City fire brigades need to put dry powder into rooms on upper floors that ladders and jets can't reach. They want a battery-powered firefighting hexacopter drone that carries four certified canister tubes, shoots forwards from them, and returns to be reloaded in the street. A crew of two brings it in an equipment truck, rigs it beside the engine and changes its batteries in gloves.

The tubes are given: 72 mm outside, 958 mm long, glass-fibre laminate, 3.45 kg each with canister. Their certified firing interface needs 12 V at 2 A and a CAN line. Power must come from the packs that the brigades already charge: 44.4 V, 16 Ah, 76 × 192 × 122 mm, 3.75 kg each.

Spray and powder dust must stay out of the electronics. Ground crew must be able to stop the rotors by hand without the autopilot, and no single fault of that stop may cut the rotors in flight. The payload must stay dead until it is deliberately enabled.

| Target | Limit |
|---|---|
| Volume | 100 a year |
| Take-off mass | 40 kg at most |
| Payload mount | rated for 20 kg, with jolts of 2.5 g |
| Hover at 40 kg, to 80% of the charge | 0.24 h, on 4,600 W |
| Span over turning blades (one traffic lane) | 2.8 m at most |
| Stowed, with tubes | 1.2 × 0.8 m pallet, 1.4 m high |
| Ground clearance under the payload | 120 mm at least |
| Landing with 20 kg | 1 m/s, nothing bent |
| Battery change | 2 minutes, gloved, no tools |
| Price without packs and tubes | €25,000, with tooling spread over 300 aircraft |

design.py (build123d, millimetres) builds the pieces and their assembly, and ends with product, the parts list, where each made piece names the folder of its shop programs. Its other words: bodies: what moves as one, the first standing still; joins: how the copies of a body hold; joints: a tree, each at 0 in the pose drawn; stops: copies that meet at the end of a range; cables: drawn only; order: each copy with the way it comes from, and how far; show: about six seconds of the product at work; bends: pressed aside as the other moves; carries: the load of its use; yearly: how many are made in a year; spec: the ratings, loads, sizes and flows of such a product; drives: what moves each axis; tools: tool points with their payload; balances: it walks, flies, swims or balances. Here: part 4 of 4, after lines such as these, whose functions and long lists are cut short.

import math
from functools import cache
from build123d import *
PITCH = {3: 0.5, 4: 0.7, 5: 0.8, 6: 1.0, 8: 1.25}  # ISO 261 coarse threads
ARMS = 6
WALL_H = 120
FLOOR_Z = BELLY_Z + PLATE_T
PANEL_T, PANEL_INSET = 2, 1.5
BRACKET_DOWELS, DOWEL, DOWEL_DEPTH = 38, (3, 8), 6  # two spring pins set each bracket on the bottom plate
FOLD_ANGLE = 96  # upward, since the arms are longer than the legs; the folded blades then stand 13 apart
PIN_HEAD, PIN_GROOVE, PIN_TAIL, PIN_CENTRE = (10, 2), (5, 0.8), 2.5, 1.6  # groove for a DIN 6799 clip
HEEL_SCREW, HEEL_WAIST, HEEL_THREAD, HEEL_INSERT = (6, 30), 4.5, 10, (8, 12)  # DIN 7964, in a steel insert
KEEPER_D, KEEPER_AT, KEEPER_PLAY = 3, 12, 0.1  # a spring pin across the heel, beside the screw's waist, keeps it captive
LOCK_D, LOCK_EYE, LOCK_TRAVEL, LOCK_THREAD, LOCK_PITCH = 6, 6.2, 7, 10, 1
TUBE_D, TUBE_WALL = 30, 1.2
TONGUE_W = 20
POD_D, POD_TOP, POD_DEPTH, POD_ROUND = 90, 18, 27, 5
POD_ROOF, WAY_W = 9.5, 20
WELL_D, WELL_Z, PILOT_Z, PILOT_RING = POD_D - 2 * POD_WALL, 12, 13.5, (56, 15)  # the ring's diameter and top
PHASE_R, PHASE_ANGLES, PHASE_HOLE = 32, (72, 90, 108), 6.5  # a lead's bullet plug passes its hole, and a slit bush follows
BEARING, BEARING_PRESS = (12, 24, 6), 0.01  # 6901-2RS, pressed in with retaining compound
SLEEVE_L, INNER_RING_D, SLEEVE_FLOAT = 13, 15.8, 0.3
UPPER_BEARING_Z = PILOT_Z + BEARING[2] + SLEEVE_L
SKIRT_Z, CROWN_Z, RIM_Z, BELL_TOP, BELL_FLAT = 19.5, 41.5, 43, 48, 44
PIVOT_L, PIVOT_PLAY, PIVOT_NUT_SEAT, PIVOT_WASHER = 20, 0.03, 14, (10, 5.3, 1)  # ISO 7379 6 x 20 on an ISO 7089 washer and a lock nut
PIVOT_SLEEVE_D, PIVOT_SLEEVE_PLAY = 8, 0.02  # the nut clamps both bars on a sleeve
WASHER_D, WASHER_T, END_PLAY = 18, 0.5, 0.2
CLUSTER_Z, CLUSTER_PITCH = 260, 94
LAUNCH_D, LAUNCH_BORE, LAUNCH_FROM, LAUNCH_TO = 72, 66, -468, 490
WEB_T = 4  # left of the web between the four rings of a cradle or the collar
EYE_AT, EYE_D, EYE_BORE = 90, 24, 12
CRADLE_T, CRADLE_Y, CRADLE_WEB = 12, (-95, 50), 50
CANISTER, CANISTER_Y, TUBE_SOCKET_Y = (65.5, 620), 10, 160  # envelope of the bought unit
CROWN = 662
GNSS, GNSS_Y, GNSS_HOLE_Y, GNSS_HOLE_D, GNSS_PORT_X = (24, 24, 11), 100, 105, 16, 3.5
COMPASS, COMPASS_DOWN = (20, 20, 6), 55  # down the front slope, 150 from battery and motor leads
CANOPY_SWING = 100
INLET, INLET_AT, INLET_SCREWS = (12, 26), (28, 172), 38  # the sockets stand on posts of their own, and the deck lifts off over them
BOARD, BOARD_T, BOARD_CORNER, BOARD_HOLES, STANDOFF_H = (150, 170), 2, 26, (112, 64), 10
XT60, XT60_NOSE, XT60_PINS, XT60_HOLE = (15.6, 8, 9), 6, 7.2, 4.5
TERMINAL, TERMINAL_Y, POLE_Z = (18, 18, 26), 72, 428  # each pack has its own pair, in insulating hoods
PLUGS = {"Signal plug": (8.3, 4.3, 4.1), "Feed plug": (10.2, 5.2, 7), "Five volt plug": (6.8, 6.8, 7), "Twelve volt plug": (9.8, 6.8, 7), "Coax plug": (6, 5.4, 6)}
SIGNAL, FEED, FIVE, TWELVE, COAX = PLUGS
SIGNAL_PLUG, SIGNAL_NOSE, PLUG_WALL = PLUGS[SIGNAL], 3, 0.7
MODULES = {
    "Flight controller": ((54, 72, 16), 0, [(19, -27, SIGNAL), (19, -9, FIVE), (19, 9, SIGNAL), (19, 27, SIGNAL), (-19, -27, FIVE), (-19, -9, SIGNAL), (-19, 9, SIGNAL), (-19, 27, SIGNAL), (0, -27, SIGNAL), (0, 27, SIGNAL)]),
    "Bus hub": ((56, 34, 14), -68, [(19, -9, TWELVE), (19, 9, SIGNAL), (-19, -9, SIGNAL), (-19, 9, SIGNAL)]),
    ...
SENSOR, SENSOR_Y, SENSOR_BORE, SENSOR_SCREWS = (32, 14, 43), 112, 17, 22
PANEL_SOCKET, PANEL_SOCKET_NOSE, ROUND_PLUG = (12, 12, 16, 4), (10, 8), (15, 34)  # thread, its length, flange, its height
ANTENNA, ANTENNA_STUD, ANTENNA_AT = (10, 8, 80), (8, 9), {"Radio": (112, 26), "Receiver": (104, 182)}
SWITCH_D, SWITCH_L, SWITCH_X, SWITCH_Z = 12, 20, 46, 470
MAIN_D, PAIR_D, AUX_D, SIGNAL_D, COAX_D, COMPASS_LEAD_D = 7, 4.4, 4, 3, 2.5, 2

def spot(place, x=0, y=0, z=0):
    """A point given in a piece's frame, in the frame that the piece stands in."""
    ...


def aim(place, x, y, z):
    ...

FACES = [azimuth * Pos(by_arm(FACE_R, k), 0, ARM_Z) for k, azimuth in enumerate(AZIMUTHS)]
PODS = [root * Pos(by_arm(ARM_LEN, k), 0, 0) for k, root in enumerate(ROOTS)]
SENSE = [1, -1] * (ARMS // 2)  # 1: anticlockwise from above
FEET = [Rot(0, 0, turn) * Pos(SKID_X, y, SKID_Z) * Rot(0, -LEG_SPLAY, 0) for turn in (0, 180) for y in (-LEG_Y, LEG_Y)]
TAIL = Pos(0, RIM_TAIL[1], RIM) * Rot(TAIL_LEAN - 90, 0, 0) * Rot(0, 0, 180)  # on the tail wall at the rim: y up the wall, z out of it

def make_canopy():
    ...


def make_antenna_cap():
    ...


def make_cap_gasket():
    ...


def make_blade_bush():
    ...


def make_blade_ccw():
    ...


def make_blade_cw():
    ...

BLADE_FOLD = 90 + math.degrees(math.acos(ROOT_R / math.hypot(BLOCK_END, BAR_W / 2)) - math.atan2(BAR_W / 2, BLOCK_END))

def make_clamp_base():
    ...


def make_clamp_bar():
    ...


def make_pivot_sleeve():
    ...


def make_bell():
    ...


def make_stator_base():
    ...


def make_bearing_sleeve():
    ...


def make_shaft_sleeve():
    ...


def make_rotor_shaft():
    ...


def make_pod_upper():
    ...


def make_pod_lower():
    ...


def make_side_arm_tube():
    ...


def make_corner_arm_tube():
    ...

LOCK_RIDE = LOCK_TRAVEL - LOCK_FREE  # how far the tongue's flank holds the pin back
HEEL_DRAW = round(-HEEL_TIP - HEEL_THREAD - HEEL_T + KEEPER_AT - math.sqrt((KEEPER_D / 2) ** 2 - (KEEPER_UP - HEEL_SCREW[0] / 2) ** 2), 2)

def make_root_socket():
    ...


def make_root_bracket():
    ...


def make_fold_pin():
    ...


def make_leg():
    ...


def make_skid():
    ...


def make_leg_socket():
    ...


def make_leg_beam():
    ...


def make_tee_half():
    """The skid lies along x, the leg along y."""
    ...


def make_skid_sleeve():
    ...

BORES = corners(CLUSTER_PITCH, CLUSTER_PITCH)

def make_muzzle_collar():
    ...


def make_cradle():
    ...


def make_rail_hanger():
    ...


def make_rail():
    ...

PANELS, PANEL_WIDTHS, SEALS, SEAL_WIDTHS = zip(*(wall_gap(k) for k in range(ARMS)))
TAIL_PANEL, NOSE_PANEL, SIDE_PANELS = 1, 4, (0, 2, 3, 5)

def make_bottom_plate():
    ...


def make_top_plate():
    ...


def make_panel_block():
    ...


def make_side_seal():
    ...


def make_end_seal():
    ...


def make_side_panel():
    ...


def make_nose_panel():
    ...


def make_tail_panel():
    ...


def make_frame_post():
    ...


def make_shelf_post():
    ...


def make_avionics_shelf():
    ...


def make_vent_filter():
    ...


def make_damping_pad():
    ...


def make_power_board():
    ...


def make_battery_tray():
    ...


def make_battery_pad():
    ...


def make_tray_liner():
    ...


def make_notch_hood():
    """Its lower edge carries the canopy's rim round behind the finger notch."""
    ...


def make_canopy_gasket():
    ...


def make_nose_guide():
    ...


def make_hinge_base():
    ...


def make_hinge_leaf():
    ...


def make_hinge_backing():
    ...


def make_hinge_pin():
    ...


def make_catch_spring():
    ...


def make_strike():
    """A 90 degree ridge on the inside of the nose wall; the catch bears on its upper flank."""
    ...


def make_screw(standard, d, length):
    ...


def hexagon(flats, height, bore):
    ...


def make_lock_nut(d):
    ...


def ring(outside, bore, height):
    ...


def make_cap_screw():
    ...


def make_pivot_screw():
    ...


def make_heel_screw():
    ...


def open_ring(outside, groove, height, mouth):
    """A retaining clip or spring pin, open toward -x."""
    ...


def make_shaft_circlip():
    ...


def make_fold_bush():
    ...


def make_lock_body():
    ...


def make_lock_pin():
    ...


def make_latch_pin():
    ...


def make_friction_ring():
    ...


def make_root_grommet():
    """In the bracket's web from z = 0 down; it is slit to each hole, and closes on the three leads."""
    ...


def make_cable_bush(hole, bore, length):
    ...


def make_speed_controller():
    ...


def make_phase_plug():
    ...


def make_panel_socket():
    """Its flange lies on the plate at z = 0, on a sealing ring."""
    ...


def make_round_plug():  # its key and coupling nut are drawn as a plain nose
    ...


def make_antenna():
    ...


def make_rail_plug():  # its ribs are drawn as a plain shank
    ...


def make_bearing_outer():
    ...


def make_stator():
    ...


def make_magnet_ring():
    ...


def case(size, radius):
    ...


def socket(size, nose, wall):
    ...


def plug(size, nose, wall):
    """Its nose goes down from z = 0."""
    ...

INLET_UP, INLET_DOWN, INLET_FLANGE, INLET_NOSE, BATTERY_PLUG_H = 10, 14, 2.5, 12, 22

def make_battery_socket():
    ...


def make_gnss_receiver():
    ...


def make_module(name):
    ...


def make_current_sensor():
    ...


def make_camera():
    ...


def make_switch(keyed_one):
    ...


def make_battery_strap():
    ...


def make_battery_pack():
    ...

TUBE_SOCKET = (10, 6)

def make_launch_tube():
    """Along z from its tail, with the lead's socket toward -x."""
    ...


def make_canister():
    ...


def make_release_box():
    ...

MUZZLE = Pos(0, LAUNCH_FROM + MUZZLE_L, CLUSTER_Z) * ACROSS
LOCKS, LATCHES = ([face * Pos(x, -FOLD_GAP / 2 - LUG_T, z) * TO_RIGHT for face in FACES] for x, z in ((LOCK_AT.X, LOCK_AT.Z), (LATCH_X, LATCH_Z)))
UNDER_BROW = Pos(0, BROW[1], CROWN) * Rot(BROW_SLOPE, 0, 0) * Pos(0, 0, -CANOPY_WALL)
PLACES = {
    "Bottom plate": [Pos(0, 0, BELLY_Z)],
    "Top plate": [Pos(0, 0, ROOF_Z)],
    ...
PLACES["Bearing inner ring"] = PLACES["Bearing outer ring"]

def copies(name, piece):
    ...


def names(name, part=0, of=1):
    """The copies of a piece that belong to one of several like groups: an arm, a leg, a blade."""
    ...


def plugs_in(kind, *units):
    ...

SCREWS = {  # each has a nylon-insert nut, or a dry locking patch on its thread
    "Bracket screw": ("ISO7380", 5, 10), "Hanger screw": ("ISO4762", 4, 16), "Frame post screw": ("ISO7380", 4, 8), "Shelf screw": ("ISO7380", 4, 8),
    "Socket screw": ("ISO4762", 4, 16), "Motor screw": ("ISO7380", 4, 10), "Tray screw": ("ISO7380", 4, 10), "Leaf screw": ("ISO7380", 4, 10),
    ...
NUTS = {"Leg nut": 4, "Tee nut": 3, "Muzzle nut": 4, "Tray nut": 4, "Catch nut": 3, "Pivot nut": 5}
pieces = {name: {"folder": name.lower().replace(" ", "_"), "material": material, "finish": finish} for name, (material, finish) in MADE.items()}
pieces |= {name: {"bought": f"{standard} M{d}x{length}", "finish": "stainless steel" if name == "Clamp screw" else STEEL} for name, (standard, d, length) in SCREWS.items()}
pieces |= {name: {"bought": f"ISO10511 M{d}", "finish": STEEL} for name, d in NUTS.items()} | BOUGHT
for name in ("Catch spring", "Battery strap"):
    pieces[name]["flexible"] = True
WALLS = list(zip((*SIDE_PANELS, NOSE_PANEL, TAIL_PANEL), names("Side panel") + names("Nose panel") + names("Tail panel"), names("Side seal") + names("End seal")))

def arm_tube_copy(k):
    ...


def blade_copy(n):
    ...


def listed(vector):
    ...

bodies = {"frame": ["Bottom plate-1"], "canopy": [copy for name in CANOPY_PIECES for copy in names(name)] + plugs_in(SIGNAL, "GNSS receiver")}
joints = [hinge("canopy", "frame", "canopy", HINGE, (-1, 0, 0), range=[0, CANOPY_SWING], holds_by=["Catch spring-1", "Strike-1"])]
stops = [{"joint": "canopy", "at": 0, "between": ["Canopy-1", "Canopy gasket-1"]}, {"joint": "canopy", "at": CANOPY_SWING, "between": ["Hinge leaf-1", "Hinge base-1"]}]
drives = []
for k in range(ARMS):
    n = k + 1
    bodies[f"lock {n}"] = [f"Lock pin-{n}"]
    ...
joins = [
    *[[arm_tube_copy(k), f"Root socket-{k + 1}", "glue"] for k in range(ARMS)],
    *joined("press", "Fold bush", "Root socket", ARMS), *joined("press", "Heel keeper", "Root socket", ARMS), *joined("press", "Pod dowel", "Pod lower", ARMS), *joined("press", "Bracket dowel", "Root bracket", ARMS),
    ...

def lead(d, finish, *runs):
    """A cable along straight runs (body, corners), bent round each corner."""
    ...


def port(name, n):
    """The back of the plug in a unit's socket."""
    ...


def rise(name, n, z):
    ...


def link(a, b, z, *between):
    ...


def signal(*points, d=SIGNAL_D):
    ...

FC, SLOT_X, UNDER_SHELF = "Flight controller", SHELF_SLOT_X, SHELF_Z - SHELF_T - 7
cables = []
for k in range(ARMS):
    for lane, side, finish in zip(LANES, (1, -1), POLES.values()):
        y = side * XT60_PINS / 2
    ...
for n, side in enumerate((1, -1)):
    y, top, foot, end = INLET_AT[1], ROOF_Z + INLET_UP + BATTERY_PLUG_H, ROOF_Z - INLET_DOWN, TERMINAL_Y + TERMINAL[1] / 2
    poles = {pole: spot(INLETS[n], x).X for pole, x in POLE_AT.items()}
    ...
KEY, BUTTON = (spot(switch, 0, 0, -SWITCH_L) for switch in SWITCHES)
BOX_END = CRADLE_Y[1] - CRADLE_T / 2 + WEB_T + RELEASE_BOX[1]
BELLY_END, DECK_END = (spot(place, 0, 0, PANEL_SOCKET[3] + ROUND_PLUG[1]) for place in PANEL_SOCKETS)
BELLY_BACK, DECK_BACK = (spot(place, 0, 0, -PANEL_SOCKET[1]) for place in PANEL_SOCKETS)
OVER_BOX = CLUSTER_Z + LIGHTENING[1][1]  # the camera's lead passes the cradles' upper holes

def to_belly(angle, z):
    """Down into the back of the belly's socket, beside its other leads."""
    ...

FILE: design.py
cables += [
    link(("Power unit", 2), ("Bus hub", 0), 498), link(("Bus hub", 1), (FC, 0), 496), link(("Power unit", 5), (FC, 4), 503), link(("Power unit", 6), (FC, 1), 503),
    link(("Receiver", 0), (FC, 5), 508), link((FC, 3), ("Radio", 0), 499), link(("Bus hub", 3), ("Radio", 1), 499, (-SLOT_X, -40, 499), (-SLOT_X, 40, 500)),
    signal(BUTTON, BUTTON - (0, 13, 0), (62, 186, UNDER_SHELF), (62, 100, UNDER_SHELF), *rise("Signal socket", ARMS + 2, UNDER_SHELF)[::-1]),
    link(("Signal socket", ARMS + 3), (FC, 9), 504), link(("Power unit", 7), (FC, 8), 497, (9.5, -112, 497), (9.5, -92, 497)),
    signal(*rise("Power unit", 4, 509), (-64, MODULES["Power unit"][1], 509), (-64, 182, 509), KEY + (0, -13, 2), KEY + (0, 0, 2)),
    signal(KEY + (0, 0, -2), KEY + (0, -13, -2), *to_belly(150, 455)),
    signal(*rise("Bus hub", 2, 495), (-SLOT_X, -77, 495), (-SLOT_X, -77, UNDER_SHELF), (-60, -40, UNDER_SHELF), (-60, 188, UNDER_SHELF), *to_belly(270, 435)),
    signal(*rise("Radio", 2, 504), (0, 135, 504), (0, 180, 504), *to_belly(30, 495)),
    signal((0, SENSOR_Y, FLOOR_Z + SENSOR[2]), (0, SENSOR_Y, UNDER_SHELF + 4), (SLOT_X, -76, UNDER_SHELF + 4), (SLOT_X, -76, 508), *rise("Power unit", 1, 508)[::-1]),
    signal(DECK_BACK, DECK_BACK - (0, 0, 11), DECK_BACK - (0, 30, 11), (60, 135, 507), (0, 50, 507), *rise(FC, 7, 507)[::-1]),
    signal(BELLY_END + (0, 2, 0), (0, BELLY_END.Y + 2, CLUSTER_Z), (0, BOX_END, CLUSTER_Z), d=AUX_D),
    signal(BELLY_END - (0, 2, 0), (0, BELLY_END.Y - 2, OVER_BOX), (0, -360, OVER_BOX), (0, -400, CLUSTER_Z), port("Camera", 0)),
    # The canopy's lead lies in a loop of 190, and the open canopy takes up 140
    lead(SIGNAL_D, "black rubber", ("canopy", [*rise("GNSS receiver", 1, 643), (GNSS_PORT_X, 200, 606), (50, 205, 605)]),
         ("frame", [(56, 130, 605), (88, 130, 605), DECK_END + (0, 0, 32), DECK_END])),
    lead(COMPASS_LEAD_D, "black rubber", ("canopy", [*rise("GNSS receiver", 0, CROWN - 13), (-GNSS_PORT_X, 80, CROWN - 6)]
         + [spot(UNDER_BROW, -GNSS_PORT_X, y, -COMPASS[2] / 2) for y in (-1, COMPASS[1] / 2 - COMPASS_DOWN)])),
]
for x, z in BORES:
    inward = lambda r, y: (r * x / math.hypot(x, z), y, CLUSTER_Z + r * z / math.hypot(x, z))
    reach = math.hypot(x, z) - (LAUNCH_D + TUBE_SOCKET[1]) / 2
    cables.append(signal(inward(15, BOX_END), inward(15, BOX_END + 8), inward(reach, BOX_END + 25), inward(reach, TUBE_SOCKET_Y - TUBE_SOCKET[0])))

# ---------------------------------------------------------------- order of assembly

UP, DOWN = (0, 0, 1), (0, 0, -1)
BOARD_PLUGS = plugs_in(SIGNAL, "Signal socket")  # the arms' come first


def put(name, part=0, of=1, way=UP, travel=45, only=None):
    """Steps that bring copies in from the given side of their own frames; those that come the same way share a step."""
    steps = {}
    for copy in only or names(name, part, of):
        place = PLACES[name][int(copy.rpartition("-")[2]) - 1]
        steps.setdefault(tuple(round(v, 4) + 0 for v in aim(place, *way)), []).append(copy)
    return [{"put": group, "from": list(side), "travel": travel} for side, group in steps.items()]


def step(things, side, travel):
    return {"put": things, "from": listed(side), "travel": travel}


def group(name, first, *steps):
    return {"group": name, "steps": [{"put": [first]}, *steps]}


def wall_steps(k, wall, frame):
    """A panel gets its seal; then its tabs go up into the top plate, and its foot swings in."""
    fittings = [*put("Payload key switch"), *put("Safety button"), *put("Switch nut"), *put("Vent filter", 1, 2, way=DOWN)] if k == TAIL_PANEL else []
    swing = {"at": listed(spot(PANELS[k], 0, WALL_H, PANEL_T / 2)), "axis": listed(aim(PANELS[k], -1, 0, 0)), "angle": 6}
    return [
        group(f"wall {k + 1}", wall, *fittings, step([frame], aim(PANELS[k], *DOWN), 30)),
        {"put": [f"@wall {k + 1}"], "turn": swing, "path": [[0, 0, -3], listed(aim(PANELS[k], 0, 0, 40))]},
    ]


def arm_steps(k):
    n, axis, outward = k + 1, aim(PODS[k], *UP), aim(PODS[k], 1, 0, 0)
    mine = lambda name, **more: put(name, k, ARMS, **more)
    bearing = lambda j: step([f"Bearing outer ring-{2 * k + j}", f"Bearing inner ring-{2 * k + j}"], -axis, 30)
    return [
        group(f"bell {n}", f"Bell-{n}", *mine("Rotor shaft"), *mine("Magnet ring", way=DOWN)),
        group(f"motor {n}", f"Stator base-{n}", bearing(1), *mine("Bearing sleeve", way=DOWN), *mine("Shaft sleeve", way=DOWN), bearing(2), *mine("Stator"), *mine("Preload spring"), step([f"@bell {n}"], axis, 45), {"put": [f"Shaft circlip-{n}"], "in_place": "opened"}),
        group(f"pod upper {n}", f"Pod upper-{n}", step([f"@motor {n}"], axis, 20), *mine("Motor screw"), *mine("Lead bush", way=DOWN)),  # the bushes close round the threaded leads
        group(f"pod lower {n}", f"Pod lower-{n}", *mine("Pod dowel", way=DOWN), *mine("Speed controller"), *mine("Controller screw"), *mine("Phase plug", travel=10)),
        group(f"arm {n}", f"Root socket-{n}", *mine("Socket bush", way=DOWN), *mine("Fold bush"), step([arm_tube_copy(k)], outward, 70), *mine("Peg screw"), step([f"@pod lower {n}"], -axis, 30), step([f"@pod upper {n}"], axis, 30), *mine("Pod screw"), *mine("Collar screw")),
        step([f"@arm {n}"], aim(FACES[k], 1, 0, 0), 40), *mine("Fold pin", travel=50), *put("Pin clip", way=(1, 0, 0), travel=15, only=[f"Pin clip-{n}"]),
        *[step([f"{kind} body-{n}", f"{kind} pin-{n}"], aim(LOCKS[k], *UP), 20) for kind in ("Lock", "Latch")], *mine("Heel screw", travel=35), *mine("Heel keeper", way=DOWN, travel=25),
        # The plugs have passed the bracket's bare hole; the grommet is opened round their leads, and pushed in from inside
        *mine("Root grommet", way=DOWN, travel=20),
    ]


def propeller_steps(k):
    n, axis, washers = k + 1, aim(PODS[k], *UP), names("Blade washer", k, ARMS)
    layers = [names("Pivot sleeve", k, ARMS), washers[::2], [f"@blade {2 * k + 1}", f"@blade {2 * k + 2}"], washers[1::2], names("Friction ring", k, ARMS), [f"Clamp bar-{n}"], names("Pivot screw", k, ARMS)]
    return [
        *[group(f"blade {b + 1}", f"Blade bush-{b + 1}", step([blade_copy(b)], axis, 15)) for b in (2 * k, 2 * k + 1)],  # moulded round its bush
        group(f"propeller {n}", f"Clamp base-{n}", *[step(layer, axis, 30) for layer in layers], *put("Pivot washer", k, ARMS), *put("Pivot nut", k, ARMS)),
        step([f"@propeller {n}"], axis, 20), *put("Clamp screw", k, ARMS),
    ]


order = [
    {"put": ["Bottom plate-1"]},
    *put("Leg beam"), *put("Leg socket", way=DOWN), *put("Socket screw"), *put("Leg", way=DOWN, travel=60), *put("Leg bolt"), *put("Leg nut"),
    step(names("Rail hanger"), DOWN, 30), *put("Hanger screw"), *put("Vent filter", 0, 2), *put("Panel socket", 0, 2), *put("Panel socket nut", 0, 2), *put("Antenna"), *put("Antenna nut"),
    *[group(f"bracket {k + 1}", f"Root bracket-{k + 1}", *put("Bracket dowel", k, ARMS, way=DOWN), *put("Heel insert", k, ARMS)) for k in range(ARMS)],
    step([f"@bracket {k + 1}" for k in range(ARMS)], UP, 130), *put("Bracket screw", 0, 2), step(names("Panel block"), UP, 130), *put("Block screw"),
    *[step([f"Skid-{side + 1}"], aim(FEET[2 * side], *DOWN), 30) for side in range(2)],
    *put("Tee half", only=names("Tee half")[::2]), *put("Tee half", only=names("Tee half")[1::2]), *put("Tee bolt"), *put("Tee nut"), *put("Skid sleeve", travel=110),
    *put("Board standoff"), *put("Board screw", 0, 2),
    group("board", "Power board-1", *put("Power socket"), *put("Signal socket"), *put("Power terminal")), step(["@board"], UP, 130), *put("Board screw", 1, 2),
    *put("Current sensor"), *put("Sensor screw"), *put("Frame post"), *put("Frame post screw", 0, 2), *put("Shelf post"), *put("Shelf screw", 0, 2),
    # The battery sockets' leads are clamped in their terminals now, and the avionics' leads plugged into the board
    *put("Inlet screw", 0, 2), *put("Battery socket"), *put("Inlet screw", 1, 2), *put("Power plug", only=names("Power plug")[ARMS:]), *put(SIGNAL, only=BOARD_PLUGS[ARMS:]),
    # Both plates tie the brackets before any arm hangs on them. The deck then stays on: board and fuses are reached
    # through its middle window, with the tray off and the shelf drawn out at the nose
    group("deck", "Top plate-1", *put("Nose guide"), *put("Guide screw"), *put("Catch spring"), *put("Catch screw"), *put("Catch nut"),
          *put("Hinge base"), *put("Hinge screw"), *put("Panel socket", 1, 2), *put("Panel socket nut", 1, 2)),
    step(["@deck"], UP, 30), *put("Bracket screw", 1, 2), *put("Frame post screw", 1, 2),
    *[one for k in range(ARMS) for one in arm_steps(k)],
    *put("Power plug", only=names("Power plug")[:ARMS], travel=130), *put(SIGNAL, only=BOARD_PLUGS[:ARMS], travel=130),
    group("shelf", "Avionics shelf-1", *put("Damping pad"), *[one for name in MODULES for one in put(name)]),
    {"put": ["@shelf"], "path": [[0, 0, 2], [0, -420, 0]]}, *put("Shelf screw", 1, 2),
    *[one for kind in PLUGS for one in put(kind, only=plugs_in(kind, *MODULES), travel=12)],
    *put("Battery tray"), *put("Tray screw"), *put("Tray nut", travel=12), *put("Battery pad"), *put("Tray liner", travel=20), *put("Canopy gasket"),
    *[one for wall in WALLS for one in wall_steps(*wall)], *put("Panel screw"),
    *put("Battery pack"), {"put": names("Battery strap"), "in_place": "threaded"}, *put("Battery plug"),
    group("canopy", "Canopy-1", *put("GNSS receiver"), *put(SIGNAL, only=plugs_in(SIGNAL, "GNSS receiver"), travel=20), *put("Cap gasket"), *put("Antenna cap"), *put("Cap screw"), *put("Compass", way=DOWN, travel=20),
          step(["Hinge leaf-1"], aim(TAIL, *UP), 20), *put("Hinge backing", way=DOWN, travel=20), *put("Leaf screw", travel=15), step(["Strike-1", "Notch hood-1"], (0, 1, 0), 20)),
    *put("Round plug", 1, 2), step(["@canopy"], UP, 140), *put("Hinge pin", travel=65), *put("Pin clip", way=(1, 0, 0), travel=15, only=names("Pin clip")[-1:]),
    group("muzzle", "Muzzle collar-1", *put("Camera", way=DOWN), *put("Camera screw"), *put(SIGNAL, only=plugs_in(SIGNAL, "Camera"))),
    group("cluster", "Cradle-2", *put("Release box"), *put("Release box screw"), *put("Launch tube", way=DOWN, travel=540), *put("Cradle", 0, 2, way=DOWN, travel=400), *put("Cradle bush", way=DOWN, travel=20), step(["@muzzle"], aim(MUZZLE, *UP), 45),
          *put("Cradle pinch screw", travel=25), *put("Muzzle bolt", travel=30), *put("Muzzle nut", travel=10), *put("Rail", way=DOWN, travel=290), *put("Rail bolt", travel=25), *put("Rail plug", travel=20)),
    step(["@cluster"], DOWN, 400), *put("Payload bolt", travel=38), *put("Round plug", 0, 2, travel=12), *put("Canister", travel=800),
    *[one for k in range(ARMS) for one in propeller_steps(k)],
]


def all_heels(draw):
    return {f"heel {n}.{way}": value for n in range(1, ARMS + 1) for way, value in (("slide", draw), ("turn", 360 * draw / PITCH[HEEL_SCREW[0]]))}


def all_arms(joint, value):
    return {f"{joint} {k + 1}": value for k in range(ARMS)}


def all_blades(angle):
    return {f"blade {k + 1}{letter}": side * angle for k in range(ARMS) for letter, side in (("a", 1), ("b", -1))}


if __name__ == "__main__":
    assembly = Compound(children=[
        *copies("Bottom plate", make_bottom_plate()),  # Bottom plate
        *copies("Top plate", make_top_plate()),  # Top plate
        *copies("Root bracket", make_root_bracket()),  # Root bracket
        *copies("Bracket screw", make_screw(*SCREWS["Bracket screw"])),  # Bracket screw
        *copies("Bracket dowel", open_ring(DOWEL[0], 0.6 * DOWEL[0], DOWEL[1], 0.3)),  # Bracket dowel
        *copies("Heel insert", ring(HEEL_INSERT[0], HEEL_SCREW[0], HEEL_INSERT[1])),  # Heel insert
        *copies("Root grommet", make_root_grommet()),  # Root grommet
        *copies("Side panel", make_side_panel()),  # Side panel
        *copies("Nose panel", make_nose_panel()),  # Nose panel
        *copies("Tail panel", make_tail_panel()),  # Tail panel
        *copies("Side seal", make_side_seal()),  # Side seal
        *copies("End seal", make_end_seal()),  # End seal
        *copies("Panel block", make_panel_block()),  # Panel block
        *copies("Block screw", make_screw(*SCREWS["Block screw"])),  # Block screw
        *copies("Panel screw", make_screw(*SCREWS["Panel screw"])),  # Panel screw
        *copies("Frame post", make_frame_post()),  # Frame post
        *copies("Frame post screw", make_screw(*SCREWS["Frame post screw"])),  # Frame post screw
        *copies("Vent filter", make_vent_filter()),  # Vent filter
        *copies("Fold pin", make_fold_pin()),  # Fold pin
        *copies("Pin clip", open_ring(11, PIN_GROOVE[0], 0.7, 4.1)),  # Pin clip
        *copies("Fold bush", make_fold_bush()),  # Fold bush
        *copies("Lock pin", make_lock_pin()),  # Lock pin
        *copies("Lock body", make_lock_body()),  # Lock body
        *copies("Latch pin", make_latch_pin()),  # Latch pin
        *copies("Latch body", make_lock_body()),  # Latch body
        *copies("Heel screw", make_heel_screw()),  # Heel screw
        *copies("Heel keeper", open_ring(KEEPER_D, 0.6 * KEEPER_D, TONGUE_W, 0.3)),  # Heel keeper
        *copies("Root socket", make_root_socket()),  # Root socket
        *copies("Socket bush", make_cable_bush(TUBE_D - 2 * TUBE_WALL, 24, 6)),  # Socket bush
        *copies("Peg screw", make_screw(*SCREWS["Peg screw"])),  # Peg screw
        *copies("Side arm tube", make_side_arm_tube()),  # Side arm tube
        *copies("Corner arm tube", make_corner_arm_tube()),  # Corner arm tube
        *copies("Pod upper", make_pod_upper()),  # Pod upper
        *copies("Pod lower", make_pod_lower()),  # Pod lower
        *copies("Pod dowel", open_ring(4, 2.4, 6, 0.4)),  # Pod dowel
        *copies("Pod screw", make_screw(*SCREWS["Pod screw"])),  # Pod screw
        *copies("Collar screw", make_screw(*SCREWS["Collar screw"])),  # Collar screw
        *copies("Speed controller", make_speed_controller()),  # Speed controller
        *copies("Controller screw", make_screw(*SCREWS["Controller screw"])),  # Controller screw
        *copies("Phase plug", make_phase_plug()),  # Phase plug
        *copies("Lead bush", make_cable_bush(PHASE_HOLE, PAIR_D + 0.2, WELL_Z - POD_ROOF)),  # Lead bush
        *copies("Stator base", make_stator_base()),  # Stator base
        *copies("Motor screw", make_screw(*SCREWS["Motor screw"])),  # Motor screw
        *copies("Stator", make_stator()),  # Stator
        *copies("Bearing outer ring", make_bearing_outer()),  # Bearing outer ring
        *copies("Bearing sleeve", make_bearing_sleeve()),  # Bearing sleeve
        *copies("Bell", make_bell()),  # Bell
        *copies("Rotor shaft", make_rotor_shaft()),  # Rotor shaft
        *copies("Magnet ring", make_magnet_ring()),  # Magnet ring
        *copies("Preload spring", ring(INNER_RING_D, BEARING[0] + 0.3, CROWN_Z - UPPER_BEARING_Z - BEARING[2])),  # Preload spring
        *copies("Shaft sleeve", make_shaft_sleeve()),  # Shaft sleeve
        *copies("Shaft circlip", make_shaft_circlip()),  # Shaft circlip
        *copies("Clamp base", make_clamp_base()),  # Clamp base
        *copies("Clamp bar", make_clamp_bar()),  # Clamp bar
        *copies("Clamp screw", make_screw(*SCREWS["Clamp screw"])),  # Clamp screw
        *copies("Pivot screw", make_pivot_screw()),  # Pivot screw
        *copies("Pivot sleeve", make_pivot_sleeve()),  # Pivot sleeve
        *copies("Pivot washer", ring(*PIVOT_WASHER)),  # Pivot washer
        *copies("Pivot nut", make_lock_nut(NUTS["Pivot nut"])),  # Pivot nut
        *copies("Blade bush", make_blade_bush()),  # Blade bush
        *copies("Blade washer", ring(WASHER_D, PIVOT_SLEEVE_D + 0.2, WASHER_T)),  # Blade washer
        *copies("Friction ring", make_friction_ring()),  # Friction ring
        *copies("Blade CCW", make_blade_ccw()),  # Blade CCW
        *copies("Blade CW", make_blade_cw()),  # Blade CW
        *copies("Leg socket", make_leg_socket()),  # Leg socket
        *copies("Leg beam", make_leg_beam()),  # Leg beam
        *copies("Socket screw", make_screw(*SCREWS["Socket screw"])),  # Socket screw
        *copies("Leg", make_leg()),  # Leg
        *copies("Leg bolt", make_screw(*SCREWS["Leg bolt"])),  # Leg bolt
        *copies("Leg nut", make_lock_nut(NUTS["Leg nut"])),  # Leg nut
        *copies("Tee half", make_tee_half()),  # Tee half
        *copies("Tee bolt", make_screw(*SCREWS["Tee bolt"])),  # Tee bolt
        *copies("Tee nut", make_lock_nut(NUTS["Tee nut"])),  # Tee nut
        *copies("Skid", make_skid()),  # Skid
        *copies("Skid sleeve", make_skid_sleeve()),  # Skid sleeve
        *copies("Rail hanger", make_rail_hanger()),  # Rail hanger
        *copies("Hanger screw", make_screw(*SCREWS["Hanger screw"])),  # Hanger screw
        *copies("Payload bolt", make_screw(*SCREWS["Payload bolt"])),  # Payload bolt
        *copies("Rail", make_rail()),  # Rail
        *copies("Rail plug", make_rail_plug()),  # Rail plug
        *copies("Cradle", make_cradle()),  # Cradle
        *copies("Cradle bush", make_cable_bush(EYE_BORE, 2 * SIGNAL_D, WEB_T)),  # Cradle bush
        *copies("Cradle pinch screw", make_screw(*SCREWS["Cradle pinch screw"])),  # Cradle pinch screw
        *copies("Rail bolt", make_screw(*SCREWS["Rail bolt"])),  # Rail bolt
        *copies("Muzzle collar", make_muzzle_collar()),  # Muzzle collar
        *copies("Muzzle bolt", make_screw(*SCREWS["Muzzle bolt"])),  # Muzzle bolt
        *copies("Muzzle nut", make_lock_nut(NUTS["Muzzle nut"])),  # Muzzle nut
        *copies("Launch tube", make_launch_tube()),  # Launch tube
        *copies("Canister", make_canister()),  # Canister
        *copies("Release box", make_release_box()),  # Release box
        *copies("Release box screw", make_screw(*SCREWS["Release box screw"])),  # Release box screw
        *copies("Board standoff", hexagon(5.5, STANDOFF_H, 3)),  # Board standoff
        *copies("Board screw", make_screw(*SCREWS["Board screw"])),  # Board screw
        *copies("Power board", make_power_board()),  # Power board
        *copies("Power socket", socket(XT60, XT60_NOSE, 1)),  # Power socket
        *copies("Power plug", plug(XT60, XT60_NOSE, 1)),  # Power plug
        *copies("Signal socket", socket(SIGNAL_PLUG, SIGNAL_NOSE, PLUG_WALL)),  # Signal socket
        *copies("Signal plug", plug(SIGNAL_PLUG, SIGNAL_NOSE, PLUG_WALL)),  # Signal plug
        *copies("Feed plug", plug(PLUGS[FEED], SIGNAL_NOSE, PLUG_WALL)),  # Feed plug
        *copies("Five volt plug", plug(PLUGS[FIVE], SIGNAL_NOSE, PLUG_WALL)),  # Five volt plug
        *copies("Twelve volt plug", plug(PLUGS[TWELVE], SIGNAL_NOSE, PLUG_WALL)),  # Twelve volt plug
        *copies("Coax plug", plug(PLUGS[COAX], SIGNAL_NOSE, PLUG_WALL)),  # Coax plug
        *copies("Power terminal", case(TERMINAL, 1)),  # Power terminal
        *copies("Current sensor", make_current_sensor()),  # Current sensor
        *copies("Sensor screw", make_screw(*SCREWS["Sensor screw"])),  # Sensor screw
        *copies("Camera", make_camera()),  # Camera
        *copies("Camera screw", make_screw(*SCREWS["Camera screw"])),  # Camera screw
        *copies("Panel socket", make_panel_socket()),  # Panel socket
        *copies("Panel socket nut", hexagon(14, 2.5, PANEL_SOCKET[0])),  # Panel socket nut
        *copies("Round plug", make_round_plug()),  # Round plug
        *copies("Antenna", make_antenna()),  # Antenna
        *copies("Antenna nut", hexagon(11, 2.5, ANTENNA_STUD[0])),  # Antenna nut
        *copies("Shelf post", make_shelf_post()),  # Shelf post
        *copies("Shelf screw", make_screw(*SCREWS["Shelf screw"])),  # Shelf screw
        *copies("Avionics shelf", make_avionics_shelf()),  # Avionics shelf
        *copies("Damping pad", make_damping_pad()),  # Damping pad
        *copies("Flight controller", make_module("Flight controller")),  # Flight controller
        *copies("Bus hub", make_module("Bus hub")),  # Bus hub
        *copies("Power unit", make_module("Power unit")),  # Power unit
        *copies("Receiver", make_module("Receiver")),  # Receiver
        *copies("Radio", make_module("Radio")),  # Radio
        *copies("Payload key switch", make_switch(True)),  # Payload key switch
        *copies("Safety button", make_switch(False)),  # Safety button
        *copies("Switch nut", hexagon(14, 2.5, SWITCH_D)),  # Switch nut
        *copies("Battery tray", make_battery_tray()),  # Battery tray
        *copies("Tray screw", make_screw(*SCREWS["Tray screw"])),  # Tray screw
        *copies("Tray nut", make_lock_nut(NUTS["Tray nut"])),  # Tray nut
        *copies("Battery pad", make_battery_pad()),  # Battery pad
        *copies("Tray liner", make_tray_liner()),  # Tray liner
        *copies("Battery pack", make_battery_pack()),  # Battery pack
        *copies("Battery strap", make_battery_strap()),  # Battery strap
        *copies("Battery socket", make_battery_socket()),  # Battery socket
        *copies("Battery plug", plug((INLET[1], INLET[0], BATTERY_PLUG_H), INLET_NOSE, 1.5)),  # Battery plug
        *copies("Inlet screw", make_screw(*SCREWS["Inlet screw"])),  # Inlet screw
        *copies("Canopy gasket", make_canopy_gasket()),  # Canopy gasket
        *copies("Nose guide", make_nose_guide()),  # Nose guide
        *copies("Guide screw", make_screw(*SCREWS["Guide screw"])),  # Guide screw
        *copies("Catch spring", make_catch_spring()),  # Catch spring
        *copies("Catch screw", make_screw(*SCREWS["Catch screw"])),  # Catch screw
        *copies("Catch nut", make_lock_nut(NUTS["Catch nut"])),  # Catch nut
        *copies("Hinge base", make_hinge_base()),  # Hinge base
        *copies("Hinge screw", make_screw(*SCREWS["Hinge screw"])),  # Hinge screw
        *copies("Hinge pin", make_hinge_pin()),  # Hinge pin
        *copies("Canopy", make_canopy()),  # Canopy
        *copies("Hinge leaf", make_hinge_leaf()),  # Hinge leaf
        *copies("Hinge backing", make_hinge_backing()),  # Hinge backing
        *copies("Leaf screw", make_screw(*SCREWS["Leaf screw"])),  # Leaf screw
        *copies("Strike", make_strike()),  # Strike
        *copies("Notch hood", make_notch_hood()),  # Notch hood
        *copies("Compass", case(COMPASS, 2)),  # Compass
        *copies("GNSS receiver", make_gnss_receiver()),  # GNSS receiver
        *copies("Cap gasket", make_cap_gasket()),  # Cap gasket
        *copies("Antenna cap", make_antenna_cap()),  # Antenna cap
        *copies("Cap screw", make_cap_screw()),  # Cap screw
        *copies("Bearing inner ring", ring(INNER_RING_D, BEARING[0], BEARING[2])),  # Bearing inner ring
    ])

product = {
    "name": "Firefighting hexacopter",
    "yearly": 100,
    "pieces": pieces,
    "bodies": bodies,
    "joins": joins,
    "joints": joints,
    "stops": stops,
    "bends": [["Catch spring-1", "Strike-1"]],
    "drives": drives,
    "tools": [{"on": "Cradle-1", "at": [0, 0, CLUSTER_Z], "payload_kg": 20}],
    "balances": True,
    "cables": cables,
    "order": order,
    "show": [
        {"move": all_heels(HEEL_DRAW) | all_arms("latch", LOCK_TRAVEL) | all_blades(round(BLADE_FOLD)), "seconds": 0.6},
        {"move": all_arms("fold", FOLD_ANGLE), "seconds": 0.8},
        {"move": all_arms("lock", -LOCK_RIDE), "seconds": 0.2},
        {"move": all_arms("lock", 0), "seconds": 0.2},
        {"move": all_arms("fold", 0), "seconds": 0.8},
        {"move": all_heels(0) | all_arms("latch", 0) | all_blades(0) | {"canopy": CANOPY_SWING}, "seconds": 0.8},
        {"move": {"canopy": 0}, "seconds": 0.5},
        {"move": {f"rotor {k + 1}": 1440 * sense for k, sense in enumerate(SENSE)}, "seconds": 2.6, "steady": True},
    ],
    "carries": [{"on": names("Cradle"), "newtons": 490}],  # 20 kg at 2.5 g
    "spec": {
        "grams": 40000,
        # To 80% of the charge. The mount's full 20 kg with both packs makes 45 kg, which is over that mass: 2.5 N m, 5,400 W, 12 minutes
        "volts": 44.4, "watts": 4600, "run_hours": 0.24,
        "loads": [
            *[{"on": f"Pod upper-{k + 1}", "newtons": 147, "way": listed(aim(PODS[k], *UP)), "at": listed(spot(PODS[k], 0, 0, POD_TOP))} for k in (0, 1)],  # peak thrust
            *[{"on": cradle, "newtons": 2900, "way": list(DOWN), "at": [0, y, CLUSTER_Z]} for cradle, y in zip(names("Cradle"), CRADLE_Y)],  # 20 kg, landing at 1 m/s
        ],
    },
}
